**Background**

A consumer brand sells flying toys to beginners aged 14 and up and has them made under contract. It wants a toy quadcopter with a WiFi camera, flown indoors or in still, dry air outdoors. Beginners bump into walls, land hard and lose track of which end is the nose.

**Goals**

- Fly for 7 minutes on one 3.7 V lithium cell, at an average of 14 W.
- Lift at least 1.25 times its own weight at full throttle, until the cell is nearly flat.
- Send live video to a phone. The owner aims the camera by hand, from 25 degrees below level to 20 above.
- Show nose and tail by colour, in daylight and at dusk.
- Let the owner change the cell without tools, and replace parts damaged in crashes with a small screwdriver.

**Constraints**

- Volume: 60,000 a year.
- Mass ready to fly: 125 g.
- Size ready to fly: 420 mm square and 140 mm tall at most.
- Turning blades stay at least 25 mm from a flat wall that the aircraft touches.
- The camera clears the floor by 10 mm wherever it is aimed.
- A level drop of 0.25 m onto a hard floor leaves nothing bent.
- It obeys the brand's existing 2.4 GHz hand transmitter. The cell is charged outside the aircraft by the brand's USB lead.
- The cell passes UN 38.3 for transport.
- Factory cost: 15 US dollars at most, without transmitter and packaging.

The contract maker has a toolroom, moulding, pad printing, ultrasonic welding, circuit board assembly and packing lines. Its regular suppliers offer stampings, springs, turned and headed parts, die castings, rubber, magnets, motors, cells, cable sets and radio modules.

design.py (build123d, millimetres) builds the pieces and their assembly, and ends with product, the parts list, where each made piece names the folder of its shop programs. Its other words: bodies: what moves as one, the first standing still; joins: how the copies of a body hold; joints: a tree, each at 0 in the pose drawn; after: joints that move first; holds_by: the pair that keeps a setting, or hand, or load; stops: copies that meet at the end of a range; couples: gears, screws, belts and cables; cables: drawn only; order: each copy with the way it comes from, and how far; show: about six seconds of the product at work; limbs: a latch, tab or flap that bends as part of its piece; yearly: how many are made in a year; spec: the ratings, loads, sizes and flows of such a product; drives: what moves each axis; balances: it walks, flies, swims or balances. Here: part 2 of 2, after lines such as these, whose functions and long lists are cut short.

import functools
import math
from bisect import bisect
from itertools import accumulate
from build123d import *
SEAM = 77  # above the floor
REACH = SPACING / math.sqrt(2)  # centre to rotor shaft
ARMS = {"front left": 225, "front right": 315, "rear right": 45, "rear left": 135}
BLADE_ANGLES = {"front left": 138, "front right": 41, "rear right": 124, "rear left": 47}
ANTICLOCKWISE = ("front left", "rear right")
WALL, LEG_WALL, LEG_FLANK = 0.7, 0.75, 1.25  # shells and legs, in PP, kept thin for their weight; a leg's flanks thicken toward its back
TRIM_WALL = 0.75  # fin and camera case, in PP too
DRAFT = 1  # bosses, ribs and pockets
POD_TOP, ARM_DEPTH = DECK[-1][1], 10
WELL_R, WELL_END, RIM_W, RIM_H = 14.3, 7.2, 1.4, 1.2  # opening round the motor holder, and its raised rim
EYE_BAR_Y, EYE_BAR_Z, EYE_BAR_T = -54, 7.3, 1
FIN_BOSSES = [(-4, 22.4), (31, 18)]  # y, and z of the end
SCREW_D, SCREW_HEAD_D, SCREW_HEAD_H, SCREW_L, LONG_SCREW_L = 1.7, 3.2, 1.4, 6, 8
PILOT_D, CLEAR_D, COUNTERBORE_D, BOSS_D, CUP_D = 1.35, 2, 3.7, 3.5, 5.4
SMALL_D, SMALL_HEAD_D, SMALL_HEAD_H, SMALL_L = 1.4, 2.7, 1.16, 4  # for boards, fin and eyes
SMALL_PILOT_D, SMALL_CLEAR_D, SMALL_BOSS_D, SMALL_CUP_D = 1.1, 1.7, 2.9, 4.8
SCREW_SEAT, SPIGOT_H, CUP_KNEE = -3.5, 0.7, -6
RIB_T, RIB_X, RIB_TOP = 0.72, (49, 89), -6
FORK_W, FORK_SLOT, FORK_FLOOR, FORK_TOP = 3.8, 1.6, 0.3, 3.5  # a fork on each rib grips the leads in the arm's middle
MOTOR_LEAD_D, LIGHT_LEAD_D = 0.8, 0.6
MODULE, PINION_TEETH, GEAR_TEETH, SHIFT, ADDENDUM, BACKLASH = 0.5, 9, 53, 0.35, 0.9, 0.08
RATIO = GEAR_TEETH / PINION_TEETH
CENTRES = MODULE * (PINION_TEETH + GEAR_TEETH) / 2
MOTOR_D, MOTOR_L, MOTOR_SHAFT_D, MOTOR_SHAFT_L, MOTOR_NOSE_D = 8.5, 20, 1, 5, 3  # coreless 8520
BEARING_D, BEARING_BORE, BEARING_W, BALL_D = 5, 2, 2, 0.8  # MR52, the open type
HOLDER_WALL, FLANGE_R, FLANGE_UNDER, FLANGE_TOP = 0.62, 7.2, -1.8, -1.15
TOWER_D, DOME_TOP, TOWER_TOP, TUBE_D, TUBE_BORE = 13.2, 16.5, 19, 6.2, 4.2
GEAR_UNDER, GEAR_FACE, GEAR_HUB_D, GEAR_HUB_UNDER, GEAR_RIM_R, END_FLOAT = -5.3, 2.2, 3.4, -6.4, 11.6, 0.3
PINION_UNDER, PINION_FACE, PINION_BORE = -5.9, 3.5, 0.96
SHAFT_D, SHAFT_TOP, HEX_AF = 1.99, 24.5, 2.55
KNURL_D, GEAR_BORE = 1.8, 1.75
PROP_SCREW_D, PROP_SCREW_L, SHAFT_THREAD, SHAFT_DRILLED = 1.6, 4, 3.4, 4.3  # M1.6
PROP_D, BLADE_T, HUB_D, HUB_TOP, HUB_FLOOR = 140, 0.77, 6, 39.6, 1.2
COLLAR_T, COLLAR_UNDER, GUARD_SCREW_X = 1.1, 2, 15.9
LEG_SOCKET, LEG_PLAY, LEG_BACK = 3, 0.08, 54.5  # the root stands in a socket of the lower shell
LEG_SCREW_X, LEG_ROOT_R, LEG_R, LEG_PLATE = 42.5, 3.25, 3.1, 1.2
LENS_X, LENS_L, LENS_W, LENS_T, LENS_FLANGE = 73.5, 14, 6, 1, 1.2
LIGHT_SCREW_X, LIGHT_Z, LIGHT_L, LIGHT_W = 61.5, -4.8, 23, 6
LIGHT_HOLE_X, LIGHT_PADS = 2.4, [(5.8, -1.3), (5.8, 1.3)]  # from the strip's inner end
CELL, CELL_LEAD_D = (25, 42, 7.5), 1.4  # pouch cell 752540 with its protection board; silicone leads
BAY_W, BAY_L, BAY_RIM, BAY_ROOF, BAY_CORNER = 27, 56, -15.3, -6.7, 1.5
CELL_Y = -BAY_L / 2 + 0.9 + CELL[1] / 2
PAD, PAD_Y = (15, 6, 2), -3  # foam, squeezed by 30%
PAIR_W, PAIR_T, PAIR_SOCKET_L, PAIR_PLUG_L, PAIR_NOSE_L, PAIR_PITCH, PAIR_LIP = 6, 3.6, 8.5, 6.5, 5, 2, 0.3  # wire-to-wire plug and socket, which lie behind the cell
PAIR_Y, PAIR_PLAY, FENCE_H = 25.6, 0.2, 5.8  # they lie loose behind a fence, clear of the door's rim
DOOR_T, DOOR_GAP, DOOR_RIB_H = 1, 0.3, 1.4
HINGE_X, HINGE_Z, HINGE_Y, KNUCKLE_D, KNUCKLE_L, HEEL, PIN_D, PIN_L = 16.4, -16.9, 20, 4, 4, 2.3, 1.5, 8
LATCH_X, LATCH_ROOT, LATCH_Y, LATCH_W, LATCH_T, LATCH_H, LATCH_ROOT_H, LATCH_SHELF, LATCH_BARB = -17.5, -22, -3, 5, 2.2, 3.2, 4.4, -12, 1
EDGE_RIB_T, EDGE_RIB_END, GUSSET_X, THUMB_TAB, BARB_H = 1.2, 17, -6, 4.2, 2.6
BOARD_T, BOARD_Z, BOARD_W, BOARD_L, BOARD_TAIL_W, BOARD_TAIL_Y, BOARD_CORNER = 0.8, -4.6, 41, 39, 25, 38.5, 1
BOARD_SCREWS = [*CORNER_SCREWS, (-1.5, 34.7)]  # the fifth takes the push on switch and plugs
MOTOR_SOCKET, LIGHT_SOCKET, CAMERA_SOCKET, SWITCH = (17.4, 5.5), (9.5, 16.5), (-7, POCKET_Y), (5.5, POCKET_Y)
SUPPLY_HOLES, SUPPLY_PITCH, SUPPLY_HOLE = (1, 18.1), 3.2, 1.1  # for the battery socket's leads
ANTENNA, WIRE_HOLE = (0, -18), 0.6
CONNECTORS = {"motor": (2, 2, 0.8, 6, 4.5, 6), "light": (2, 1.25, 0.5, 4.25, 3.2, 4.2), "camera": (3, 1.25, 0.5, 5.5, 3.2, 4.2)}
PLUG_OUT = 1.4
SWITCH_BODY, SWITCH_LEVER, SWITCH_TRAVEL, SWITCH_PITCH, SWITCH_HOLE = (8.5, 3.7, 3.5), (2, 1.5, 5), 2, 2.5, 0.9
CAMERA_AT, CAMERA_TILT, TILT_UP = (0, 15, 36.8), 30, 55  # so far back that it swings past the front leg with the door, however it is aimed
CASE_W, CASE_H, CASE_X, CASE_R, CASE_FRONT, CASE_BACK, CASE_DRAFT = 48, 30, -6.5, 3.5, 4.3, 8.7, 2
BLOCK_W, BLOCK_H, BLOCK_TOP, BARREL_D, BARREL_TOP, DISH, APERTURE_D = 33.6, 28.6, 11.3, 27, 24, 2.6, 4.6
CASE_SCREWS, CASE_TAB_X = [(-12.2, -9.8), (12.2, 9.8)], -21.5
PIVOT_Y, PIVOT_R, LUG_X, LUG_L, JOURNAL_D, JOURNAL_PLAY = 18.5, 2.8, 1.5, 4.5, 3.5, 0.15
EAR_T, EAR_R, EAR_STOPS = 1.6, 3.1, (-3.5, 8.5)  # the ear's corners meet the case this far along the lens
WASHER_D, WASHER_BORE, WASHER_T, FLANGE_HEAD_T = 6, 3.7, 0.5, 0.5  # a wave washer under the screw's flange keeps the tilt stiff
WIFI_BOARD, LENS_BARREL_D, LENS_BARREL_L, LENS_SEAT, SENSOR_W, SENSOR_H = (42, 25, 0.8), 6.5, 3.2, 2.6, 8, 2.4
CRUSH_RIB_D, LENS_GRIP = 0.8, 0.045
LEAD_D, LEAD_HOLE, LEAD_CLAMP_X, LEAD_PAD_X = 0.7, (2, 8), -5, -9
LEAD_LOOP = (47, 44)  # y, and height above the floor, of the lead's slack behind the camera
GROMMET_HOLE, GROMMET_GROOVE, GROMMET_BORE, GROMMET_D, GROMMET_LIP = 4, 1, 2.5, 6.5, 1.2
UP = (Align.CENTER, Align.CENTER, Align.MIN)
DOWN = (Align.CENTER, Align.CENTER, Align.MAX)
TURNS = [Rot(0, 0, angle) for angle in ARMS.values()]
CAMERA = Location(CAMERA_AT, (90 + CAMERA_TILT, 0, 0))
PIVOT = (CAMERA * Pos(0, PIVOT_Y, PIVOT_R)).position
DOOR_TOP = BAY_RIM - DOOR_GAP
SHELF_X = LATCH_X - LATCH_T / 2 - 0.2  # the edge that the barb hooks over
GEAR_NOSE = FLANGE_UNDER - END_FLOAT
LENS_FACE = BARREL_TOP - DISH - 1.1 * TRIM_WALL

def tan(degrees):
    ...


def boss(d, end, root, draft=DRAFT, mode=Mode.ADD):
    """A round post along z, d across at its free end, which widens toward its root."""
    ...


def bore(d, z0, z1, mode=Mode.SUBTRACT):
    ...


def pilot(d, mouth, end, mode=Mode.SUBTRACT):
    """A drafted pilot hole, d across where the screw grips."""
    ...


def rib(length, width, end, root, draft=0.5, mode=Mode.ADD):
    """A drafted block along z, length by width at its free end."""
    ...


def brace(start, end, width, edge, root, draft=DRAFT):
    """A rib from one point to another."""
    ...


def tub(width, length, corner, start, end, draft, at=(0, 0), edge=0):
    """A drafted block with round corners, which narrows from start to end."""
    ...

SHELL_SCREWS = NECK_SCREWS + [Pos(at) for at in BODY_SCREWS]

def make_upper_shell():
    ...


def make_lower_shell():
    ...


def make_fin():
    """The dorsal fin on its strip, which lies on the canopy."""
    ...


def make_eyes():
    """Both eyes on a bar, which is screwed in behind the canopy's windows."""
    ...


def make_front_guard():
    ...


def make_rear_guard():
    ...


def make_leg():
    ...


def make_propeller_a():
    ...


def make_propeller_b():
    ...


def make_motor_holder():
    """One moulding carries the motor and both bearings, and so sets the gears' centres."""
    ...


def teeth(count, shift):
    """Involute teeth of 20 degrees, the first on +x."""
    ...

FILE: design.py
def make_main_gear():
    with BuildPart() as gear:
        with BuildSketch(Plane.XY.offset(GEAR_UNDER)):
            add(teeth(GEAR_TEETH, -SHIFT))
            Circle(GEAR_RIM_R, mode=Mode.SUBTRACT)
        extrude(amount=GEAR_FACE)
        with BuildSketch(Plane.XY.offset(GEAR_UNDER + GEAR_FACE / 2)):
            with PolarLocations(GEAR_RIM_R / 2 + 0.6, 6):
                Rectangle(GEAR_RIM_R - 0.4, 1.2)
        extrude(amount=0.55, both=True)
        for end in (GEAR_HUB_UNDER, GEAR_NOSE):
            boss(GEAR_HUB_D, end, GEAR_UNDER + GEAR_FACE / 2, math.degrees(math.atan(0.2 / abs(end - GEAR_UNDER - GEAR_FACE / 2))))
        bore(GEAR_BORE, GEAR_HUB_UNDER, FLANGE_UNDER)
    return gear.part


def make_pinion():
    with BuildPart() as pinion:
        with BuildSketch():
            add(teeth(PINION_TEETH, SHIFT))
        extrude(amount=PINION_FACE)
        bore(PINION_BORE, 0, PINION_FACE)
        boss(PINION_BORE, PINION_FACE - 0.3, PINION_FACE, 30, Mode.SUBTRACT)
    return pinion.part


def make_rotor_shaft():
    """A solid pin. Its hexagon head drives the propeller and rests on the upper bearing; the gear, pressed on the knurl up to the shoulder, keeps it in the holder"""
    with BuildPart() as shaft:
        bore(KNURL_D, GEAR_HUB_UNDER + 0.4, GEAR_NOSE, Mode.ADD)
        boss(KNURL_D - 0.3, GEAR_HUB_UNDER, GEAR_HUB_UNDER + 0.4, math.degrees(math.atan(0.15 / 0.4)))
        bore(SHAFT_D, GEAR_NOSE, TOWER_TOP, Mode.ADD)
        with BuildSketch(Plane.XY.offset(TOWER_TOP)):
            RegularPolygon(HEX_AF / 2, 6, major_radius=False)
        extrude(amount=SHAFT_TOP - TOWER_TOP)
        bore(PROP_SCREW_D - 0.35, SHAFT_TOP - SHAFT_DRILLED, SHAFT_TOP)
        bore(PROP_SCREW_D, SHAFT_TOP - SHAFT_THREAD, SHAFT_TOP)
    return shaft.part


def make_motor_can():
    with BuildPart() as can:
        bore(MOTOR_D, -MOTOR_L, 0, Mode.ADD)
        fillet(can.edges().group_by(Axis.Z)[-1], 0.4)
        bore(MOTOR_NOSE_D, 0, 0.5, Mode.ADD)
        bore(MOTOR_D - 1, -MOTOR_L, 0.4 - MOTOR_L)  # the brush cap lies inside the rim
        bore(MOTOR_SHAFT_D + 0.06, 2 - MOTOR_L, 0.5)
    return can.part


def make_motor_shaft():
    with BuildPart() as shaft:
        bore(MOTOR_SHAFT_D, 3 - MOTOR_L, MOTOR_SHAFT_L, Mode.ADD)
        chamfer(shaft.edges().group_by(Axis.Z)[-1], 0.1)
    return shaft.part


def bearing_ring(outside, inside, race, mode):
    with BuildPart() as ring:
        bore(outside, 0, BEARING_W, Mode.ADD)
        bore(inside, 0, BEARING_W)
        with Locations((0, 0, BEARING_W / 2)):
            Torus((BEARING_D + BEARING_BORE) / 4, race / 2, mode=mode)
    return ring.part


def make_bearing_outer():
    """The outer ring, and its balls as one torus"""
    return bearing_ring(BEARING_D, BEARING_D - 1, BALL_D, Mode.ADD)


def make_bearing_inner():
    return bearing_ring(BEARING_BORE + 1, BEARING_BORE, BALL_D + 0.03, Mode.SUBTRACT)


# ---------------------------------------------------------------- lights, boards and cell

def make_light_lens():
    floor = WALL - ARM_DEPTH
    with BuildPart() as lens:
        with BuildSketch(Plane.XY.offset(floor)):
            SlotOverall(LENS_L, LENS_W)
        extrude(amount=-WALL - 0.7, taper=2)
        fillet(lens.edges().group_by(Axis.Z)[0], 0.6)
        with BuildSketch(Plane.XY.offset(floor)):
            SlotOverall(LENS_L + 2 * LENS_FLANGE, LENS_W + 2 * LENS_FLANGE)
        extrude(amount=LENS_T)
        with BuildSketch(Plane.XY.offset(floor + LENS_T)):
            SlotOverall(LENS_L - 2 * LENS_T, LENS_W - 2 * LENS_T)
        extrude(amount=-WALL - 0.7, taper=2, mode=Mode.SUBTRACT)
        with GridLocations(LENS_L + 0.3, 0, 2, 1):  # the light strip keeps it in by these
            boss(1.6, LIGHT_Z - 0.15, floor + LENS_T)
    return lens.part


def make_light_board():
    with BuildPart() as strip:
        with BuildSketch():
            RectangleRounded(LIGHT_L, LIGHT_W, BOARD_CORNER, align=(Align.MIN, Align.CENTER))
            with Locations((LIGHT_HOLE_X, 0)):
                Circle(SMALL_CLEAR_D / 2, mode=Mode.SUBTRACT)
            with Locations(*LIGHT_PADS):
                Circle(WIRE_HOLE / 2, mode=Mode.SUBTRACT)
        extrude(amount=BOARD_T)
    return strip.part


def make_red_light_board():
    return make_light_board()


def make_green_light_board():
    return make_light_board()


def pins(kind):
    count, pitch = CONNECTORS[kind][:2]
    return [(k - (count - 1) / 2) * pitch for k in range(count)]


SIDES = {"front left": (-1, -1), "front right": (1, -1), "rear right": (1, 1), "rear left": (-1, 1)}
UNDER = Rot(180, 0, 0)
# Places on the flight board
MOTOR_SOCKETS = [Pos(sx * MOTOR_SOCKET[0], sy * MOTOR_SOCKET[1], BOARD_T) * Rot(0, 0, 90 * sx) for sx, sy in SIDES.values()]
LIGHT_SOCKETS = [Pos(sx * LIGHT_SOCKET[0], sy * LIGHT_SOCKET[1], BOARD_T) * Rot(0, 0, 90 + 90 * sy) for sx, sy in SIDES.values()]
SOCKETS = {"motor": MOTOR_SOCKETS, "light": LIGHT_SOCKETS, "camera": [Pos(*CAMERA_SOCKET) * UNDER]}
BOARD_OUTLINE = [(way * x, y) for way in (1, -1) for x, y in [(BOARD_W / 2, -BOARD_L / 2), (BOARD_W / 2, BOARD_L / 2), (BOARD_TAIL_W / 2, BOARD_L / 2), (BOARD_TAIL_W / 2, BOARD_TAIL_Y)][::way]]


def make_flight_board():
    with BuildPart() as board:
        with BuildSketch() as outline:
            Polygon(*BOARD_OUTLINE, align=None)
            fillet(outline.vertices(), BOARD_CORNER)
            with Locations(*BOARD_SCREWS):
                Circle(SMALL_CLEAR_D / 2, mode=Mode.SUBTRACT)
            for kind, places in SOCKETS.items():
                with Locations(*[tuple((place * Pos(x, 0)).position)[:2] for place in places for x in pins(kind)]):
                    Circle(CONNECTORS[kind][2] / 2, mode=Mode.SUBTRACT)
            with Locations(SWITCH):
                with GridLocations(SWITCH_PITCH, 0, 3, 1):
                    Circle(SWITCH_HOLE / 2, mode=Mode.SUBTRACT)
            with Locations(SUPPLY_HOLES):
                with GridLocations(SUPPLY_PITCH, 0, 2, 1):
                    Circle(SUPPLY_HOLE / 2, mode=Mode.SUBTRACT)
            with Locations(ANTENNA):
                Circle(WIRE_HOLE / 2, mode=Mode.SUBTRACT)
        extrude(amount=BOARD_T)
    return board.part


def make_socket(kind):
    _, _, hole, length, width, height = CONNECTORS[kind]
    with BuildPart() as socket:
        Box(length, width, height, align=UP)
        with Locations((0, 0, 1.2)):
            Box(length - 0.9, width - 0.9, height, align=UP, mode=Mode.SUBTRACT)
            with Locations((0, width / 2, 0)):  # keyway
                Box(1.2, 1, height, align=UP, mode=Mode.SUBTRACT)
        with Locations(*[(x, 0) for x in pins(kind)]):
            bore(hole - 0.15, -BOARD_T - 0.9, 0, Mode.ADD)
    return socket.part


def make_plug(kind):
    _, _, _, length, width, height = CONNECTORS[kind]
    with BuildPart() as plug:
        with Locations((0, 0, 1.2)):
            Box(length - 0.87, width - 0.87, height - 1.2, align=UP)
            with Locations((0, width / 2 - 0.4, 0)):  # key
                Box(1.1, 0.8, height - 1.2, align=UP)
        with Locations((0, 0, height)):
            Box(length, width - 0.4, PLUG_OUT, align=UP)
    return plug.part


def pair_half(length):
    """The housing of a wire-to-wire plug or socket, from its mouth along z, with two lips for finger and thumb."""
    with BuildPart() as half:
        Box(PAIR_W, PAIR_T, length, align=UP)
        with Locations((0, 0, 1)):
            Box(PAIR_W + 2 * PAIR_LIP, PAIR_T + 2 * PAIR_LIP, 1, align=UP)
        with Locations((0, 0, length)):
            Box(PAIR_W + 2 * PAIR_LIP, PAIR_T + 2 * PAIR_LIP, 1, align=DOWN)
    return half.part


def make_battery_socket():
    with BuildPart() as socket:
        add(pair_half(PAIR_SOCKET_L))
        Box(PAIR_W - 1.2, PAIR_T - 1.2, PAIR_NOSE_L, align=UP, mode=Mode.SUBTRACT)
        with Locations((0, PAIR_T / 2 - 0.6)):  # keyway
            Box(1.2, 0.6, PAIR_NOSE_L, align=UP, mode=Mode.SUBTRACT)
    return socket.part


def make_battery_plug():
    with BuildPart() as plug:
        add(pair_half(PAIR_PLUG_L))
        Box(PAIR_W - 1.17, PAIR_T - 1.17, PAIR_NOSE_L, align=DOWN)
        with Locations((0, 0.6 - PAIR_T / 2)):  # key
            Box(1.1, 0.5, PAIR_NOSE_L, align=DOWN)
    return plug.part


def make_switch_body():
    with BuildPart() as body:
        Box(*SWITCH_BODY, align=UP)
        with Locations((0, 0, SWITCH_BODY[2])):
            Box(SWITCH_LEVER[0] + SWITCH_TRAVEL + 0.04, SWITCH_LEVER[1] + 0.2, 2, mode=Mode.SUBTRACT)
        with GridLocations(SWITCH_PITCH, 0, 3, 1):
            Box(0.6, 0.4, BOARD_T + 1.2, align=DOWN)
    return body.part


def make_switch_lever():
    """Drawn at off."""
    with BuildPart() as lever:
        with Locations((-SWITCH_TRAVEL / 2, 0, SWITCH_BODY[2] - 0.95)):
            Box(SWITCH_LEVER[0], SWITCH_LEVER[1], SWITCH_LEVER[2] + 0.95, align=UP)
    return lever.part


def make_cell():
    with BuildPart() as cell:
        Box(*CELL, align=UP)
        fillet(cell.edges().filter_by(Axis.Y), 1.5)
    return cell.part


def make_cell_pad():
    with BuildPart() as pad:
        Box(*PAD, align=UP)
    return pad.part


def ear_corner(along, tilt):
    """Where the camera's top, this far along the lens, lies at this tilt: y and z from the pivot."""
    top = CASE_H / 2 + along * tan(CASE_DRAFT) if along < 0 else BLOCK_H / 2 - (along - 1) * tan(CASE_DRAFT)
    return tuple((Rot(90 + CAMERA_TILT - tilt, 0, 0) * Pos(0, top - PIVOT_Y, along - PIVOT_R)).position)[1:]


def make_battery_door():
    """Hinged at one long edge, with a spring finger beside the other, whose barb lies in line with the weight of cell and camera. Ribs carry the camera's ear."""
    under, edge, pivot_z = DOOR_TOP - DOOR_T, -BAY_W / 2 - WALL, PIVOT.Z - SEAM
    out, back, tip = LATCH_X - LATCH_T / 2, LATCH_X + LATCH_T / 2, LATCH_Y + LATCH_W / 2
    deep, shallow, front = DOOR_TOP - LATCH_ROOT_H, DOOR_TOP - LATCH_H, 1.5 - BAY_L / 2
    with BuildPart() as finger:  # with the rib along the edge that carries it
        with BuildSketch(Plane.XY.offset(DOOR_TOP)) as top:
            Polygon((edge + EDGE_RIB_T, front), (edge + EDGE_RIB_T, EDGE_RIB_END + 1), (edge, EDGE_RIB_END + 1),
                    (edge, LATCH_ROOT), (back, LATCH_ROOT), (back, tip), (out, tip), (out, LATCH_ROOT - 2), align=None)
            fillet([v for v in top.vertices() if abs(v.Y - LATCH_ROOT) < 0.1], 0.9)
        extrude(amount=-LATCH_ROOT_H - 0.1, taper=0.6)
        with BuildSketch(Plane.YZ):
            Polygon((front - 1, DOOR_TOP), (front - 1, shallow), (LATCH_ROOT - 1, deep), (LATCH_ROOT + 6, deep), (tip - 2, shallow), (PIVOT.Y + 4, shallow), (EDGE_RIB_END, under), (EDGE_RIB_END, DOOR_TOP), align=None)
        extrude(amount=BAY_W, both=True, mode=Mode.INTERSECT)
    with BuildPart() as ear:  # its two corners end the camera's tilt
        with BuildSketch(Plane((LUG_X - 1, PIVOT.Y, pivot_z), x_dir=(0, 1, 0), z_dir=(1, 0, 0))):
            rear, fore = ear_corner(EAR_STOPS[0], 0), ear_corner(EAR_STOPS[1], TILT_UP)
            Polygon(fore, (0, -EAR_R), rear, (rear[0] + 0.3, under - pivot_z), (fore[0] - 0.3, under - pivot_z), align=None)
            Circle(EAR_R)
            Circle((JOURNAL_D + JOURNAL_PLAY) / 2, mode=Mode.SUBTRACT)
        extrude(amount=EAR_T + 2)
        with Locations((LUG_X + EAR_T / 2, PIVOT.Y)):
            rib(EAR_T - 0.08, BAY_W, pivot_z - EAR_R - 0.5, under, mode=Mode.INTERSECT)
    with BuildPart() as door:
        with BuildSketch(Plane.XY.offset(under)):
            RectangleRounded(BAY_W + 2 * WALL, BAY_L + 2 * WALL, BAY_CORNER + WALL)
            with Locations((HINGE_X - 2, HINGE_Y), (HINGE_X - 2, -HINGE_Y)):
                Rectangle(4, KNUCKLE_L)
            with GridLocations(0, 2 * (HINGE_Y + KNUCKLE_L / 2 + PIN_L / 2), 1, 2):  # room for the lugs
                with Locations((HINGE_X, 0)):
                    Rectangle(1.55 * KNUCKLE_D, PIN_L, mode=Mode.SUBTRACT)
        extrude(amount=DOOR_T)
        for way in (1, -1):
            with BuildSketch(Plane.XZ.offset(way * HINGE_Y)):
                with Locations((HINGE_X, HINGE_Z)):
                    Circle(KNUCKLE_D / 2)
                    Rectangle(HEEL, HINGE_X + edge - 0.04, align=Align.MIN)  # the heel stops it square to the belly
                Polygon((GUSSET_X, under), (HINGE_X, HINGE_Z - KNUCKLE_D / 2 + 0.05), (HINGE_X, under), align=None)
            extrude(amount=KNUCKLE_L / 2, both=True)
            brace((edge + 0.7, PIVOT.Y - way * 6), (HINGE_X - 4, way * (HINGE_Y - 1)), DOOR_T, under - DOOR_RIB_H, under)
        brace((edge + 0.7, PIVOT.Y), (-edge - 0.5, PIVOT.Y), DOOR_T, under - 2 * DOOR_RIB_H, under)
        with Locations((HINGE_X, 0, HINGE_Z)):
            Cylinder(PIN_D / 2 + 0.1, BAY_L, rotation=(90, 0, 0), mode=Mode.SUBTRACT)
        add([finger.part, ear.part])
        with Locations((LATCH_X, LATCH_Y)):
            rib(LATCH_T - 0.4, LATCH_W - 0.4, under - THUMB_TAB, under, DRAFT)
        with BuildSketch(Plane.XZ.offset(-LATCH_Y)):  # post and barb; the cell's pad presses the barb on its shelf
            barb = SHELF_X - LATCH_BARB
            Polygon((back, DOOR_TOP), (back - 0.7, LATCH_SHELF + BARB_H), (out + 0.3, LATCH_SHELF + BARB_H), (barb, LATCH_SHELF + 0.4), (barb, LATCH_SHELF), (out, LATCH_SHELF), (out, DOOR_TOP), align=None)
        extrude(amount=LATCH_W / 2, both=True)
    return door.part


# ---------------------------------------------------------------- camera

def camera_front_body(depth):
    """Case, lens block and barrel, so deep under the skin."""
    with BuildPart() as body:
        add(tub(CASE_W - 2 * depth, CASE_H - 2 * depth, CASE_R - depth, 0, CASE_FRONT - depth, CASE_DRAFT, (CASE_X, 0), 1.5 - depth / 2))
        add(tub(BLOCK_W - 2 * depth, BLOCK_H - 2 * depth, CASE_R - depth, 1, BLOCK_TOP - depth, CASE_DRAFT, edge=1.5 - depth / 2))
        with BuildSketch(Plane.XZ) as barrel:
            r, top = BARREL_D / 2 - depth, BARREL_TOP - 1.1 * depth
            Polygon((0, 2), (r - 0.8, 2), (r - 0.8, BLOCK_TOP - 1.5), (r - 0.5, BLOCK_TOP - 1.5), (r - 0.9, top), (BARREL_D / 2 - 3, top), (APERTURE_D / 2 + 1, top - DISH), (0, top - DISH), align=None)
            fillet(barrel.vertices().group_by(Axis.Y)[-1].sort_by(Axis.X)[-1], 1.2 - depth / 2)
        revolve(axis=Axis.Z)
    return body.part


def camera_back_body(depth):
    return tub(CASE_W - 2 * depth, CASE_H - 2 * depth, CASE_R - depth, 0, depth - CASE_BACK, CASE_DRAFT, (CASE_X, 0), 2 - depth)


def make_camera_front():
    mouth = LENS_FACE - LENS_SEAT
    with BuildPart() as inside:
        with Locations(*CASE_SCREWS):
            boss(BOSS_D, -1, BLOCK_TOP, 0.5)
        with Locations(*[(x, CASE_H / 2 - 3.3) for x in (LUG_X - 0.5, LUG_X - LUG_L + 0.5)]):  # ribs that lead the lug's load into the barrel
            rib(TRIM_WALL - 0.1, 7.2, 0, BARREL_TOP)
        boss(LENS_BARREL_D + 2.1, mouth, BARREL_TOP)
        with GridLocations(SENSOR_W + 0.1 + TRIM_WALL, 0, 2, 1):  # cheeks that hold the sensor level
            rib(TRIM_WALL, SENSOR_W - 1, LENS_FACE - LENS_BARREL_L - SENSOR_H + 0.6, BARREL_TOP)
        add(camera_front_body(TRIM_WALL / 2), mode=Mode.INTERSECT)
    with BuildPart() as front:
        add(camera_front_body(0))
        with BuildSketch(Plane.YZ.offset(LUG_X)):  # lug for the pivot
            with Locations((PIVOT_Y, PIVOT_R)):
                Circle(PIVOT_R)
                Polygon((0, -PIVOT_R), (0, PIVOT_R), (CASE_H / 2 - PIVOT_Y - 1.5, PIVOT_R), (CASE_H / 2 - PIVOT_Y - 1.5, -PIVOT_R), align=None)
        extrude(amount=-LUG_L)
        with BuildSketch():  # gusset
            Polygon((LUG_X - 1, CASE_H / 2 - 0.5), (LUG_X - 1, PIVOT_Y - 1), (LUG_X - LUG_L, PIVOT_Y - 1), (CASE_TAB_X, CASE_H / 2 - 0.5), align=None)
        extrude(amount=2 * TRIM_WALL)
        with Locations(Location((LUG_X, PIVOT_Y, PIVOT_R), (0, 90, 0))):  # the screw seats on the journal's end, which sets the wave washer's height
            bore(JOURNAL_D, 0, EAR_T + WASHER_T, Mode.ADD)
            bore(PILOT_D, -LUG_L, EAR_T + WASHER_T)
        add(camera_front_body(TRIM_WALL), mode=Mode.SUBTRACT)
        add(inside.part)
        with Locations(*CASE_SCREWS):
            boss(BOSS_D, -1, 0, 0.5)
            pilot(PILOT_D, -1, SCREW_L + 1)
        for way in (1, -1):  # tabs that set the back
            with Locations((CASE_TAB_X, way * (CASE_H / 2 - TRIM_WALL - 0.6))):
                rib(TRIM_WALL, 1, -1.2, CASE_FRONT - TRIM_WALL / 2)
        bore(LENS_BARREL_D + 0.1, mouth, LENS_FACE)
        with PolarLocations(LENS_BARREL_D / 2 + CRUSH_RIB_D / 2 - LENS_GRIP, 3, 90):  # crush ribs, which grip the lens's barrel
            bore(CRUSH_RIB_D, mouth + 0.6, LENS_FACE, Mode.ADD)
            boss(CRUSH_RIB_D - 0.4, mouth, mouth + 0.6, math.degrees(math.atan(0.2 / 0.6)))
        bore(APERTURE_D, LENS_FACE, BARREL_TOP)
    return front.part


def make_camera_back():
    board = -1 - WIFI_BOARD[2]
    with BuildPart() as back:
        add(camera_back_body(0))
        add(camera_back_body(TRIM_WALL), mode=Mode.SUBTRACT)
        with Locations(*CASE_SCREWS):
            boss(CUP_D, board, TRIM_WALL / 2 - CASE_BACK)
            boss(COUNTERBORE_D, board - 1, -CASE_BACK, mode=Mode.SUBTRACT)
            bore(CLEAR_D, board - 1, board)
        with Locations((LEAD_CLAMP_X, LEAD_HOLE[1])):  # pinches the leads on the board, and so takes their pull
            rib(TRIM_WALL, 4, board - 0.75 * LEAD_D, TRIM_WALL / 2 - CASE_BACK, DRAFT)
        with Locations(LEAD_HOLE):  # the wall fills the grommet's groove
            boss(GROMMET_D + 0.5, GROMMET_GROOVE - 0.05 - CASE_BACK, TRIM_WALL / 2 - CASE_BACK)
        with BuildSketch(Plane.XY.offset(-CASE_BACK)):
            with Locations(LEAD_HOLE):
                Circle(GROMMET_HOLE / 2)
            with Locations((CASE_X, -3)):  # vents behind the board
                with GridLocations(3.2, 0, 5, 1):
                    SlotOverall(8, 1.4, rotation=90)
        extrude(amount=GROMMET_GROOVE, mode=Mode.SUBTRACT)
    return back.part


def make_wifi_board():
    with BuildPart() as board:
        with Locations((CASE_X + 1, 0, -1)):
            Box(*WIFI_BOARD, align=DOWN)
        with Locations(*CASE_SCREWS):
            bore(CLEAR_D, -3, 0)
        with Locations((CASE_X - 9, 3, -1)):  # radio under its screen
            Box(14, 12, 2, align=UP)
        with Locations((3, -8, -1)):  # ribbon socket
            Box(12, 4, 1.2, align=UP)
        with Locations((3, 1, -1 - WIFI_BOARD[2])):  # video processor
            Box(7, 7, 1, align=DOWN)
    return board.part


def make_camera_lens():
    with BuildPart() as lens:
        bore(LENS_BARREL_D, -LENS_BARREL_L, 0, Mode.ADD)
        with Locations((0, 0, -LENS_BARREL_L)):
            Box(SENSOR_W, SENSOR_W, SENSOR_H, align=DOWN)
        boss(1.6, -0.4, 0, 55, Mode.SUBTRACT)
    return lens.part


# ---------------------------------------------------------------- standard parts

def pan_screw(d, length, pointed=True, head=(SCREW_HEAD_D, SCREW_HEAD_H), flange=0):
    with BuildPart() as screw:
        bore(head[0], 0, head[1], Mode.ADD)
        fillet(screw.edges().group_by(Axis.Z)[-1], 0.35 * d)
        if flange:
            bore(flange, 0, FLANGE_HEAD_T, Mode.ADD)
        point = 0.8 * d if pointed else 0.2
        bore(d, point - length, 0, Mode.ADD)
        with Locations((0, 0, -length)):
            Cone(0.15 if pointed else d / 2 - point, d / 2, point, align=UP)
        with Locations((0, 0, head[1])):  # cross recess
            for angle in (0, 90):
                Box(d, 0.4, head[1], rotation=(0, 0, angle), mode=Mode.SUBTRACT)
    return screw.part


def make_wave_washer():
    """Drawn flat, at its fitted height."""
    with BuildPart() as washer:
        bore(WASHER_D, 0, WASHER_T, Mode.ADD)
        bore(WASHER_BORE, 0, WASHER_T)
    return washer.part


def make_hinge_pin():
    """Three ridges on its outer half bite into the lug."""
    with BuildPart() as pin:
        bore(PIN_D, 0, PIN_L, Mode.ADD)
        chamfer(pin.edges().filter_by(GeomType.CIRCLE), 0.15)
        with Locations((0, 0, PIN_L - 0.2)):
            with PolarLocations(PIN_D / 2, 3):
                Box(0.12, 0.25, PIN_L / 2 - 0.6, align=DOWN)
    return pin.part


def make_grommet():
    with BuildPart() as grommet:
        for face, way in ((0, 1), (-GROMMET_GROOVE, -1)):
            bore(GROMMET_D, face, face + way * GROMMET_LIP, Mode.ADD)
        fillet(grommet.edges().filter_by(GeomType.CIRCLE), 0.4 * GROMMET_LIP)
        bore(GROMMET_HOLE, -GROMMET_GROOVE, 0, Mode.ADD)
        bore(GROMMET_BORE, GROMMET_LIP, -GROMMET_GROOVE - GROMMET_LIP)
        fillet([edge for edge in grommet.edges().filter_by(GeomType.CIRCLE) if edge.radius < GROMMET_BORE / 2 + 0.01], 0.2 * GROMMET_LIP)
    return grommet.part


# ---------------------------------------------------------------- places

FRAME = Pos(0, 0, SEAM)
ARM = [FRAME * turn for turn in TURNS]
POD = [arm * Pos(REACH, 0) for arm in ARM]
ROTOR = [Pos(pod.position) * Rot(0, 0, angle) for pod, angle in zip(POD, BLADE_ANGLES.values())]
MOTOR = [pod * Pos(-CENTRES, 0, FLANGE_TOP) * UNDER for pod in POD]
BEARINGS = [pod * Pos(0, 0, z) for pod in POD for z in (FLANGE_UNDER, TOWER_TOP - BEARING_W)]
STRIP = [arm * Pos(LIGHT_SCREW_X - LIGHT_HOLE_X, 0, LIGHT_Z + BOARD_T) * UNDER for arm in ARM]
BOARD = FRAME * Pos(0, 0, BOARD_Z)
SWITCH_PLACE = BOARD * Pos(*SWITCH) * UNDER
PAIR = FRAME * Location(Plane(((PAIR_SOCKET_L - PAIR_PLUG_L) / 2, PAIR_Y, DOOR_TOP + PAIR_W / 2 + PAIR_LIP), x_dir=(0, 0, 1), z_dir=(1, 0, 0)))
EAR = Pos(LUG_X + EAR_T, PIVOT.Y, PIVOT.Z) * Rot(0, 90, 0)

if __name__ == "__main__":
    screw, long_screw, small_screw = pan_screw(SCREW_D, SCREW_L), pan_screw(SCREW_D, LONG_SCREW_L), pan_screw(SMALL_D, SMALL_L, head=(SMALL_HEAD_D, SMALL_HEAD_H))
    prop_screw, pivot_screw = pan_screw(PROP_SCREW_D, PROP_SCREW_L, pointed=False), pan_screw(SCREW_D, SCREW_L, flange=WASHER_D)
    holder, can, motor_shaft, pinion, gear, shaft = make_motor_holder(), make_motor_can(), make_motor_shaft(), make_pinion(), make_main_gear(), make_rotor_shaft()
    outer_ring, inner_ring, prop_a, prop_b = make_bearing_outer(), make_bearing_inner(), make_propeller_a(), make_propeller_b()
    front_guard, rear_guard, leg, lens, red, green, pin = make_front_guard(), make_rear_guard(), make_leg(), make_light_lens(), make_red_light_board(), make_green_light_board(), make_hinge_pin()
    socket, plug = ({kind: make(kind) for kind in CONNECTORS} for make in (make_socket, make_plug))
    assembly = Compound(children=[
        FRAME * make_lower_shell(),  # Lower shell-1
        FRAME * make_upper_shell(),  # Upper shell-1
        FRAME * make_fin(),  # Fin-1
        FRAME * make_eyes(),  # Eyes-1
        *[pod * holder for pod in POD],  # Motor holder
        *[place * can for place in MOTOR],  # Motor can
        *[place * motor_shaft for place in MOTOR],  # Motor shaft
        *[pod * Pos(-CENTRES, 0, PINION_UNDER) * pinion for pod in POD],  # Pinion
        *[pod * gear for pod in POD],  # Main gear
        *[place * shaft for place in ROTOR],  # Rotor shaft
        *[place * outer_ring for place in BEARINGS],  # Bearing outer ring
        *[place * inner_ring for place in BEARINGS],  # Bearing inner ring
        *[place * prop_a for place, arm in zip(ROTOR, ARMS) if arm not in ANTICLOCKWISE],  # Propeller A
        *[place * prop_b for place, arm in zip(ROTOR, ARMS) if arm in ANTICLOCKWISE],  # Propeller B
        *[place * Pos(0, 0, SHAFT_TOP + HUB_FLOOR) * prop_screw for place in ROTOR],  # Propeller screw, thread lock
        *[pod * front_guard for pod in POD[:2]],  # Front guard
        *[pod * rear_guard for pod in POD[2:]],  # Rear guard
        *[turn * leg for turn in TURNS],  # Leg
        *[arm * Pos(LENS_X, 0) * lens for arm in ARM],  # Light lens
        *[place * red for place in STRIP[:2]],  # Red light board
        *[place * green for place in STRIP[2:]],  # Green light board
        BOARD * make_flight_board(),  # Flight board-1
        *[BOARD * place * socket["motor"] for place in MOTOR_SOCKETS],  # Motor socket
        *[BOARD * place * plug["motor"] for place in MOTOR_SOCKETS],  # Motor plug
        *[BOARD * place * socket["light"] for place in LIGHT_SOCKETS],  # Light socket
        *[BOARD * place * plug["light"] for place in LIGHT_SOCKETS],  # Light plug
        PAIR * UNDER * make_battery_socket(),  # Battery socket-1
        PAIR * make_battery_plug(),  # Battery plug-1
        BOARD * SOCKETS["camera"][0] * socket["camera"],  # Camera socket-1
        BOARD * SOCKETS["camera"][0] * plug["camera"],  # Camera plug-1
        SWITCH_PLACE * make_switch_body(),  # Switch body-1
        SWITCH_PLACE * make_switch_lever(),  # Switch lever-1
        FRAME * Pos(0, CELL_Y, DOOR_TOP) * make_cell(),  # Battery-1
        FRAME * Pos(0, PAD_Y, DOOR_TOP + CELL[2]) * make_cell_pad(),  # Battery pad-1
        FRAME * make_battery_door(),  # Battery door-1
        *[FRAME * Pos(HINGE_X, way * (HINGE_Y - KNUCKLE_L / 2), HINGE_Z) * Rot(-90 * way, 0, 0) * pin for way in (1, -1)],  # Hinge pin
        CAMERA * make_camera_front(),  # Camera front-1
        CAMERA * make_camera_back(),  # Camera back-1
        CAMERA * Pos(*LEAD_HOLE, -CASE_BACK) * UNDER * make_grommet(),  # Grommet-1
        CAMERA * make_wifi_board(),  # WiFi board-1
        CAMERA * Pos(0, 0, LENS_FACE) * make_camera_lens(),  # Camera lens-1
        *[CAMERA * Pos(x, y, -2 - WIFI_BOARD[2]) * UNDER * screw for x, y in CASE_SCREWS],  # Camera screw
        EAR * make_wave_washer(),  # Wave washer-1
        EAR * Pos(0, 0, WASHER_T) * pivot_screw,  # Pivot screw-1

        *[FRAME * place * Pos(0, 0, SCREW_SEAT) * UNDER * screw for place in SHELL_SCREWS],  # Shell screw
        *[pod * Pos(GUARD_SCREW_X, 0, POD_TOP + RIM_H) * long_screw for pod in POD],  # Guard screw
        *[arm * Pos(LEG_SCREW_X, 0, LEG_SOCKET - ARM_DEPTH - LEG_PLATE) * UNDER * long_screw for arm in ARM],  # Leg screw
        *[BOARD * Pos(x, y, BOARD_T) * small_screw for x, y in BOARD_SCREWS],  # Board screw
        *[arm * Pos(LIGHT_SCREW_X, 0, LIGHT_Z + BOARD_T) * small_screw for arm in ARM],  # Light screw
        *[FRAME * Pos(0, y, z - WALL) * UNDER * small_screw for y, z in FIN_BOSSES],  # Fin screw
        FRAME * Pos(0, EYE_BAR_Y, EYE_BAR_Z) * UNDER * small_screw,  # Eye screw-1
    ])


# ---------------------------------------------------------------- the product

def spot(body, place, at, way):
    """A point of a cable, and its direction there."""
    start = (place * Pos(*at)).position
    return [body, [round(v, 2) for v in start], [round(v, 3) for v in ((place * Pos(*at) * Pos(*way)).position - start).normalized()]]


def wire(d, colour, *through):
    return {"d": d, "finish": f"{colour} plastic", "through": list(through)}


def plug_top(kind):
    return CONNECTORS[kind][5] + PLUG_OUT


def into_plug(kind, place, x, source):
    """The last bend of a lead that comes from source, down into its plug."""
    end = (BOARD * place * Pos(x, 0, plug_top(kind))).position
    way = Vector(end.X - source.X, end.Y - source.Y, 0).normalized()
    return [spot("frame", Pos(end), way * -3.5 + Vector(0, 0, 3.5), way), spot("frame", Pos(end), (0, 0, 0), (0, 0, -1))]


def arm_wires(k, name):
    """The light's leads lie in the forks under the motor's, whose slack arches under the canopy."""
    arm, channel, cap = ARM[k], REACH - CENTRES - 7.6, FLANGE_TOP + MOTOR_L - 0.4
    inward, down, up, out = (-1, 0, 0), (0, 0, -1), (0, 0, 1), []
    level = FORK_FLOOR + LIGHT_LEAD_D + MOTOR_LEAD_D / 2 + 0.1
    for x, side, colour in zip(pins("motor"), (-1, 1), ("white", "black") if name in ANTICLOCKWISE else ("red", "blue")):
        y, plug = side * MOTOR_LEAD_D / 2, (BOARD * MOTOR_SOCKETS[k] * Pos(x, 0, plug_top("motor"))).position
        rise = (arm * Pos(33, y, 10)).position
        way = Vector(plug.X - rise.X, plug.Y - rise.Y, 0).normalized()
        out.append(wire(MOTOR_LEAD_D, colour, spot("frame", arm, (channel + 6, y, cap), up), spot("frame", arm, (channel + 3, y, cap + 3.9), inward), spot("frame", arm, (channel, y, cap), down),
                        spot("frame", arm, (channel, y, level + 4), down), spot("frame", arm, (channel - 4, y, level), inward), spot("frame", arm, (RIB_X[0] - 1, y, level), inward),
                        spot("frame", arm, (33, y, 10), (-1, 0, 1)), spot("frame", Pos(plug), way * -6 + Vector(0, 0, 15), way), spot("frame", Pos(plug), (0, 0, 8), down), spot("frame", Pos(plug), (0, 0, 0), down)))
    level = FORK_FLOOR + LIGHT_LEAD_D / 2 + 0.05
    for x, (along, y), colour in zip(pins("light"), LIGHT_PADS, ("yellow", "white")):
        u, middle = LIGHT_SCREW_X - LIGHT_HOLE_X + along, math.copysign(LIGHT_LEAD_D / 2, y)
        out.append(wire(LIGHT_LEAD_D, colour, spot("frame", arm, (u, y, LIGHT_Z + BOARD_T), up), spot("frame", arm, (u - 4, y, level), inward), spot("frame", arm, (RIB_X[0] + 3, middle, level), inward),
                        spot("frame", arm, (RIB_X[0] - 8, middle, level), inward), *into_plug("light", LIGHT_SOCKETS[k], x, (arm * Pos(RIB_X[0] - 8, middle)).position)))
    return out


def cell_wires():
    """The cell's leads and the board's each turn back behind the cell. Drawn out, they bring plug and socket clear of the bay."""
    middle, out = PAIR.position - FRAME.position, []
    plug, socket, cell, board = middle.X + PAIR_PLUG_L, middle.X - PAIR_SOCKET_L, CELL_Y + CELL[1] / 2 + CELL_LEAD_D / 2, PAIR_Y - 6 * CELL_LEAD_D
    for way, colour in ((-1, "red"), (1, "black")):
        z, hole = middle.Z - way * PAIR_PITCH / 2, SUPPLY_HOLES[0] + way * SUPPLY_PITCH / 2
        for end, y, side, last in ((plug, cell, 1, spot("frame", FRAME, (-8, cell, z), (-1, 0, 0))), (socket, board, -1, spot("frame", BOARD, (hole, SUPPLY_HOLES[1], 0), (0, 0, 1)))):
            bend = (PAIR_Y - y) / 2
            out.append(wire(CELL_LEAD_D, colour, spot("frame", FRAME, (end, PAIR_Y, z), (side, 0, 0)), spot("frame", FRAME, (end + side * bend, y + bend, z), (0, -1, 0)),
                            spot("frame", FRAME, (end, y, z), (-side, 0, 0)), last))
    return out


def camera_wires():
    """From the board's pads, under the clamp, through the grommet and round a loop that lets the door open at every tilt."""
    camera, (hole_x, hole_y), back, out = BOARD * SOCKETS["camera"][0], LEAD_HOLE, -1 - WIFI_BOARD[2] - LEAD_D / 2, []
    for x, side, colour in zip(pins("camera"), (-0.8, 0, 0.8), ("red", "yellow", "black")):
        y = hole_y + side
        out.append(wire(LEAD_D, colour, spot("camera", CAMERA, (LEAD_PAD_X, y, back), (1, 0, 0)), spot("camera", CAMERA, (hole_x - 4, y, back), (1, 0, 0)),
                        spot("camera", CAMERA, (hole_x, y, back - 4), (0, 0, -1)), spot("camera", CAMERA, (hole_x, y, -CASE_BACK - 1.5), (0, 0, -1)),
                        spot("camera", CAMERA, (hole_x + x / 2, y - 7, -CASE_BACK - 7), (0, -1, 0)), spot("camera", Pos(), (CAMERA_SOCKET[0] / 3 + x, 36, 33), (0, 1, 0)),
                        spot("frame", Pos(), (CAMERA_SOCKET[0] + x, *LEAD_LOOP), (0, 0, 1)), spot("frame", camera, (x, 0, plug_top("camera") + 6), (0, 0, -1)), spot("frame", camera, (x, 0, plug_top("camera")), (0, 0, -1))))
    return out


def other_wires():
    return [wire(0.3, "orange", spot("camera", CAMERA, (3, -8, 0.2), (0, 0, 1)), spot("camera", CAMERA, (0, -2, LENS_FACE - LENS_BARREL_L - SENSOR_H), (0, 0, 1))),  # the lens's ribbon
            wire(0.7, "grey", spot("frame", BOARD, (*ANTENNA, BOARD_T), (0, 0, 1)), spot("frame", BOARD, (ANTENNA[0], ANTENNA[1] - 4, 5), (0, -1, 0)),
                 spot("frame", FRAME, (0, ANTENNA[1] - 28.5, 2), (0, -1, 0)))]  # quarter-wave antenna, 31 long, whose end is free


def copies(name, numbers):
    return [f"{name}-{n}" for n in numbers]


def made(folder, material, finish, **more):
    return {"folder": folder, "material": material, "finish": finish, **more}


def put(names, way, travel):
    return {"put": [names] if isinstance(names, str) else names, "from": [round(v, 4) for v in way], "travel": travel}


FOUR = range(1, 5)
ABOVE, BELOW = (0, 0, 1), (0, 0, -1)
LENS_AXIS = (CAMERA * Pos(0, 0, 1)).position - CAMERA.position
PROPS = ["Propeller B-1", "Propeller A-1", "Propeller B-2", "Propeller A-2"]
STRIPS = ["Red light board-1", "Red light board-2", "Green light board-1", "Green light board-2"]
GUARDS = ["Front guard-1", "Front guard-2", "Rear guard-1", "Rear guard-2"]
MOTOR_NAME = "coreless motor 8.5 x 20, shaft 1, 3.7 V, 46000 rpm"
BEARING_NAME = "open ball bearing MR52 2 x 5 x 2"
SWITCH_NAME = "miniature slide switch SS12D00G5, 0.5 A, travel 2 mm"
SCREW, LONG_SCREW, SMALL_SCREW = ({"bought": f"TAPPING {d}x{length}", "finish": "blackened steel"} for d, length in ((SCREW_D, SCREW_L), (SCREW_D, LONG_SCREW_L), (SMALL_D, SMALL_L)))
CONNECTOR_NAMES = {"Motor": ("wire-to-board", "2-pin 2.0 mm pitch, keyed, 3 A", 0.13), "Light": ("wire-to-board", "2-pin 1.25 mm pitch, keyed, 1 A", 0.04),
                   "Camera": ("wire-to-board", "3-pin 1.25 mm pitch, keyed, 1 A", 0.05), "Battery": ("wire-to-wire", "2-pin 2.0 mm pitch, solid pins, polarised, 9 A", 0.25)}
LATCH_PRESS, DOOR_OPEN = 4.8, 90
TURNS_IN_SHOW = 360 * 4

product = {
    "name": "Toy WiFi camera quadcopter",
    "yearly": 60000,
    "balances": True,
    "pieces": {
        "Lower shell": made("lower_shell", "PP", "black plastic"),
        "Upper shell": made("upper_shell", "PP", "black plastic"),
        "Fin": made("fin", "PP", "#1e9bf0 plastic"),
        "Eyes": made("eyes", "PP", "red plastic"),
        "Battery door": made("battery_door", "ABS", "black plastic"),
        "Motor holder": made("motor_holder", "PA6", "black plastic"),
        "Pinion": made("pinion", "PA6", "white plastic"),
        "Main gear": made("main_gear", "acetal (POM)", "black plastic"),
        "Rotor shaft": made("rotor_shaft", "cold-heading steel C10C", "nickel",
                            threads=[{"male": False, "d": PROP_SCREW_D, "pitch": 0.35, "from": [0, 0, SHAFT_TOP], "to": [0, 0, SHAFT_TOP - SHAFT_THREAD]}]),
        "Propeller A": made("propeller_a", "PP", "black plastic"),
        "Propeller B": made("propeller_b", "PP", "black plastic"),
        "Front guard": made("front_guard", "PP", "red plastic"),
        "Rear guard": made("rear_guard", "PP", "black plastic"),
        "Leg": made("leg", "PP", "black plastic"),
        "Light lens": made("light_lens", "PC", "clear"),
        "Camera front": made("camera_front", "PP", "white plastic"),
        "Camera back": made("camera_back", "PP", "white plastic"),
        "Flight board": made("flight_board", "FR4", "green"),
        "Red light board": made("red_light_board", "FR4", "white"),
        "Green light board": made("green_light_board", "FR4", "white"),
        # Two motors turn each way, and all have 140 mm leads with the plug crimped on
        "Motor can": {"bought": MOTOR_NAME, "material": "steel, nickel plated", "finish": "nickel", "grams": 5.47},
        "Motor shaft": {"bought": MOTOR_NAME, "material": "stainless steel", "finish": "steel", "grams": 0.18},
        "Bearing outer ring": {"bought": BEARING_NAME, "material": "bearing steel 100Cr6", "finish": "steel", "grams": 0.11},
        "Bearing inner ring": {"bought": BEARING_NAME, "material": "bearing steel 100Cr6", "finish": "steel", "grams": 0.04},
        "Battery": {"bought": "lithium polymer pouch cell 752540, 3.7 V, 0.5 Ah, 20 C, with protection board and thermistor", "material": "cell in aluminium foil", "finish": "aluminium", "grams": 14},
        "Battery pad": {"bought": "self-adhesive soft foam pad 15 x 6 x 2, 6 kPa at 30%", "material": "foam", "finish": "black foam", "grams": 0.01},
        "Switch body": {"bought": SWITCH_NAME, "material": "zinc steel", "finish": "zinc steel", "grams": 0.24},
        "Switch lever": {"bought": SWITCH_NAME, "material": "pom", "finish": "black plastic", "grams": 0.04},
        **{f"{kind} {half}": {"bought": f"{family} {half}, {name}", "material": "PA66 with tinned brass contacts", "finish": "white plastic", "grams": grams}
           for kind, (family, name, grams) in CONNECTOR_NAMES.items() for half in ("socket", "plug")},
        "WiFi board": {"bought": "WiFi video module with printed antenna, 3.7 V 1 W", "material": "FR4", "finish": "blue plastic", "grams": 2.4},
        "Camera lens": {"bought": "camera module 0.3 megapixel with lens and ribbon", "material": "plastic and glass", "finish": "black plastic", "grams": 0.3},
        "Hinge pin": {"bought": f"half-length grooved pin {PIN_D} x {PIN_L}, ISO 8745", "material": "mild steel", "finish": "zinc steel", "grams": 0.11},
        "Grommet": {"bought": "rubber grommet for a 4 mm hole, 4 x 2.5, 1 mm panel", "material": "rubber", "finish": "black rubber", "grams": 0.1},
        "Wave washer": {"bought": f"light wave washer {WASHER_BORE} x {WASHER_D}, strip 0.12, free height 0.9, 15 N at {WASHER_T}", "material": "stainless spring steel", "finish": "steel", "grams": 0.01},
        "Propeller screw, thread lock": {"bought": f"ISO7045 M{PROP_SCREW_D}x{PROP_SCREW_L}", "finish": "blackened steel"},  # with a dry locking patch
        "Pivot screw": {"bought": f"washer-head tapping screw {SCREW_D} x {SCREW_L}, flange {WASHER_D}", "material": "case-hardened steel", "finish": "blackened steel", "grams": 0.25,
                        "threads": [{"male": True, "d": SCREW_D, "pitch": -0.64, "from": [0, 0, 0], "to": [0, 0, -SCREW_L]}]},
        **{f"{name} screw": SCREW for name in ("Shell", "Camera")},
        **{f"{name} screw": LONG_SCREW for name in ("Guard", "Leg")},
        **{f"{name} screw": SMALL_SCREW for name in ("Board", "Light", "Fin", "Eye")},
    },
    "bodies": {
        "frame": ["Lower shell-1"],
        **{f"{arm} rotor": [f"Rotor shaft-{n}", f"Main gear-{n}", PROPS[n - 1], f"Propeller screw, thread lock-{n}", *copies("Bearing inner ring", (2 * n - 1, 2 * n))] for n, arm in zip(FOUR, ARMS)},
        **{f"{arm} motor": [f"Motor shaft-{n}", f"Pinion-{n}"] for n, arm in zip(FOUR, ARMS)},
        "door": ["Battery door-1"],
        "camera": ["Camera front-1", "Camera back-1", "Grommet-1", "WiFi board-1", "Camera lens-1", "Camera screw-1", "Camera screw-2", "Wave washer-1", "Pivot screw-1"],
        "switch": ["Switch lever-1"],
    },
    "joins": [
        *[[f"Motor can-{n}", f"Motor holder-{n}", how] for n in FOUR for how in ("press", "snap")],
        *[[f"Pinion-{n}", f"Motor shaft-{n}", "press"] for n in FOUR],
        *[[f"Main gear-{n}", f"Rotor shaft-{n}", "press"] for n in FOUR],
        *[[f"Bearing outer ring-{n}", f"Motor holder-{(n + 1) // 2}", "press"] for n in range(1, 9)],
        *[[f"Hinge pin-{n}", "Lower shell-1", "press"] for n in (1, 2)],
        ["Battery pad-1", "Battery-1", "glue"],
        ["Camera lens-1", "Camera front-1", "press"],
        ["Switch body-1", "Flight board-1", "solder"],
        # A plug holds in its socket by the friction of its contacts, and is pulled by hand
        *[join for kind, places in SOCKETS.items() for n in range(1, len(places) + 1)
          for join in ([f"{kind.title()} socket-{n}", "Flight board-1", "solder"], [f"{kind.title()} plug-{n}", f"{kind.title()} socket-{n}", "press"])],
        ["Battery plug-1", "Battery socket-1", "press"],
    ],
    "joints": [
        *[{"name": f"{arm} rotor", "type": "hinge", "on": "frame", "moves": f"{arm} rotor", "at": pod.position, "axis": ABOVE if arm in ANTICLOCKWISE else BELOW} for arm, pod in zip(ARMS, POD)],
        *[{"name": f"{arm} motor", "type": "hinge", "on": "frame", "moves": f"{arm} motor", "at": motor.position, "axis": ABOVE if arm in ANTICLOCKWISE else BELOW} for arm, motor in zip(ARMS, MOTOR)],
        {"name": "door", "type": "hinge", "on": "frame", "moves": "door", "at": [HINGE_X, 0, SEAM + HINGE_Z], "axis": [0, -1, 0], "range": [0, DOOR_OPEN],
         "after": {"latch": LATCH_PRESS}, "holds_by": ["Lower shell-1", "latch"]},
        {"name": "camera tilt", "type": "hinge", "on": "door", "moves": "camera", "at": PIVOT, "axis": [-1, 0, 0], "range": [0, TILT_UP], "holds_by": ["Camera front-1", "Battery door-1"]},
        {"name": "power switch", "type": "slide", "on": "frame", "moves": "switch", "at": (SWITCH_PLACE * Pos(0, 0, SWITCH_BODY[2])).position, "axis": [1, 0, 0], "range": [0, SWITCH_TRAVEL]},
    ],
    "limbs": [{"name": "latch", "of": "Battery door-1", "box": [[SHELF_X - LATCH_BARB - 0.4, LATCH_ROOT + 0.6, DOOR_TOP - 6], [LATCH_X + LATCH_T / 2 + 0.5, LATCH_Y + LATCH_W, LATCH_SHELF + 3]],
               "at": [LATCH_X, LATCH_ROOT + 0.6, DOOR_TOP], "axis": BELOW, "range": [0, LATCH_PRESS]}],
    # Shut, the door hangs on its barb with 0.3 to the rim, which stops it when it is pressed home
    "stops": [*[{"joint": "door", "at": at, "between": ["Battery door-1", "Lower shell-1"]} for at in (0, DOOR_OPEN)],
              {"joint": "camera tilt", "at": 0, "between": ["Camera back-1", "Battery door-1"]}, {"joint": "camera tilt", "at": TILT_UP, "between": ["Camera front-1", "Battery door-1"]}],
    "couples": [{"follows": f"{arm} motor", "drive": f"{arm} rotor", "ratio": -RATIO, "between": [f"Pinion-{n}", f"Main gear-{n}"]} for n, arm in zip(FOUR, ARMS)],
    # At the propeller, through 5.9 to 1 at 90%: hover takes 4.4 mN m at 3900 rpm. Cell, protection, plug, leads and shunt have 0.065 ohm, so at full throttle
    # a fresh cell sags to 3.55 V and gives 7.5 mN m at 5000 rpm, 1.7 times the weight; half spent it lifts 1.5 times the weight, and near the end 1.4 times
    "drives": [{"joint": f"{arm} rotor", "by": [f"Motor can-{n}", f"Motor shaft-{n}"], "rated": 0.0045, "peak": 0.0075, "speed": 30000} for n, arm in zip(FOUR, ARMS)],
    # Rails:
    #   cell, 3.7 V, 4 A in hover and 8 A at full throttle: red and black leads to plug and socket, two more to the board, then through the shunt to all four motors
    #   switched, 3.7 V, 0.4 A: through the slide switch to the regulator, the lights and the camera
    #   3.0 V, 40 mA: from the regulator to controller, inertial sensor, current sensor and radio; without it the gates are pulled low and the motors stop
    # Loads:
    #   each motor, 2 A at full throttle: its MOSFET and flywheel diode, the motor socket, two leads along the arm and up the holder's channel
    #   a blocked motor draws 5 A, which the shunt shows; the controller stops the motors within 50 ms, in which the winding warms by 3 K
    #   each light strip, 20 mA: the lights' MOSFET, the light socket, two leads along the arm
    #   camera, 0.3 A: the camera socket, three leads (plus, trigger, minus) under the belly; a ribbon from its board to the lens
    #   the inertial sensor and the radio are on the flight board; the radio has a wire antenna in the nose
    "cables": [*(cable for k, arm in enumerate(ARMS) for cable in arm_wires(k, arm)), *cell_wires(), *camera_wires(), *other_wires()],
    "order": [
        {"put": ["Lower shell-1"]},
        put(copies("Light lens", FOUR), ABOVE, 20),
        put(STRIPS, ABOVE, 20),
        put(copies("Light screw", FOUR), ABOVE, 20),
        {"group": "board", "steps": [
            {"put": ["Flight board-1"]},
            put(copies("Motor socket", FOUR) + copies("Light socket", FOUR), ABOVE, 10),
            put("Camera socket-1", BELOW, 10),
            put(["Switch body-1", "Switch lever-1"], BELOW, 10)]},
        put("@board", ABOVE, 30),
        put(copies("Board screw", range(1, 6)), ABOVE, 20),
        *[step for n in FOUR for step in (
            {"group": f"motor {n}", "steps": [{"put": [f"Motor can-{n}", f"Motor shaft-{n}"]}, put(f"Pinion-{n}", BELOW, 10)]},
            {"group": f"drive {n}", "steps": [
                {"put": [f"Motor holder-{n}"]},
                put([f"Bearing outer ring-{2 * n - 1}", f"Bearing inner ring-{2 * n - 1}"], BELOW, 10),
                put([f"Bearing outer ring-{2 * n}", f"Bearing inner ring-{2 * n}"], ABOVE, 10),
                put(f"@motor {n}", ABOVE, 35),
                put(f"Rotor shaft-{n}", ABOVE, 35),
                put(f"Main gear-{n}", BELOW, 10)]},
            put(f"@drive {n}", ABOVE, 20))],
        put(copies("Motor plug", FOUR) + copies("Light plug", FOUR), ABOVE, 15),
        {"group": "top", "steps": [{"put": ["Upper shell-1"]}, put("Fin-1", ABOVE, 20), put("Eyes-1", BELOW, 25), put(["Fin screw-1", "Fin screw-2", "Eye screw-1"], BELOW, 30)]},
        put("@top", ABOVE, 35),
        put(copies("Shell screw", range(1, 13)), BELOW, 25),
        {"group": "cell", "steps": [{"put": ["Battery-1"]}, put("Battery pad-1", ABOVE, 5)]},
        put("@cell", BELOW, 20),
        # The socket hangs on its leads from the board, and the cell is plugged to it outside the bay
        {"group": "supply", "steps": [{"put": ["Battery socket-1"]}, put("Battery plug-1", (1, 0, 0), 10)]},
        put("@supply", BELOW, 20),
        put("Battery door-1", BELOW, 15),
        put("Hinge pin-1", (0, 1, 0), 12),
        put("Hinge pin-2", (0, -1, 0), 12),
        # The camera's leads are threaded through the grommet and soldered to its board before the case is shut
        {"group": "back", "steps": [{"put": ["Camera back-1"]}, put("Grommet-1", -LENS_AXIS, 6)]},
        {"group": "camera", "steps": [
            {"put": ["Camera front-1"]},
            put("Camera lens-1", -LENS_AXIS, 30),
            put("WiFi board-1", -LENS_AXIS, 10),
            put("@back", -LENS_AXIS, 10),
            put(copies("Camera screw", (1, 2)), -LENS_AXIS, 15)]},
        put("@camera", (-1, 0, 0), 40),
        put("Wave washer-1", (1, 0, 0), 20),
        put("Pivot screw-1", (1, 0, 0), 20),
        put("Camera plug-1", BELOW, 15),
        put(PROPS, ABOVE, 20),
        put(copies("Propeller screw, thread lock", FOUR), ABOVE, 25),
        *[put(name, (pod * Pos(1, 0)).position - pod.position, 30) for name, pod in zip(GUARDS, POD)],
        put(copies("Guard screw", FOUR), ABOVE, 14),
        put(copies("Leg", FOUR), BELOW, 10),
        put(copies("Leg screw", FOUR), BELOW, 30),
    ],
    "show": [
        {"move": {"power switch": SWITCH_TRAVEL}, "seconds": 0.3},
        {"light": True, "seconds": 0.5},
        {"move": {f"{arm} rotor": TURNS_IN_SHOW for arm in ARMS}, "seconds": 2.5, "steady": True},
        {"move": {"camera tilt": CAMERA_TILT, **{f"{arm} rotor": 2 * TURNS_IN_SHOW for arm in ARMS}}, "seconds": 1.5, "steady": True},
        {"move": {"camera tilt": 0, **{f"{arm} rotor": 3 * TURNS_IN_SHOW for arm in ARMS}}, "seconds": 1.5, "steady": True},
    ],
    "spec": {"grams": 125, "volts": 3.7, "watts": 14, "run_hours": 0.117, "use": "toy"},
}
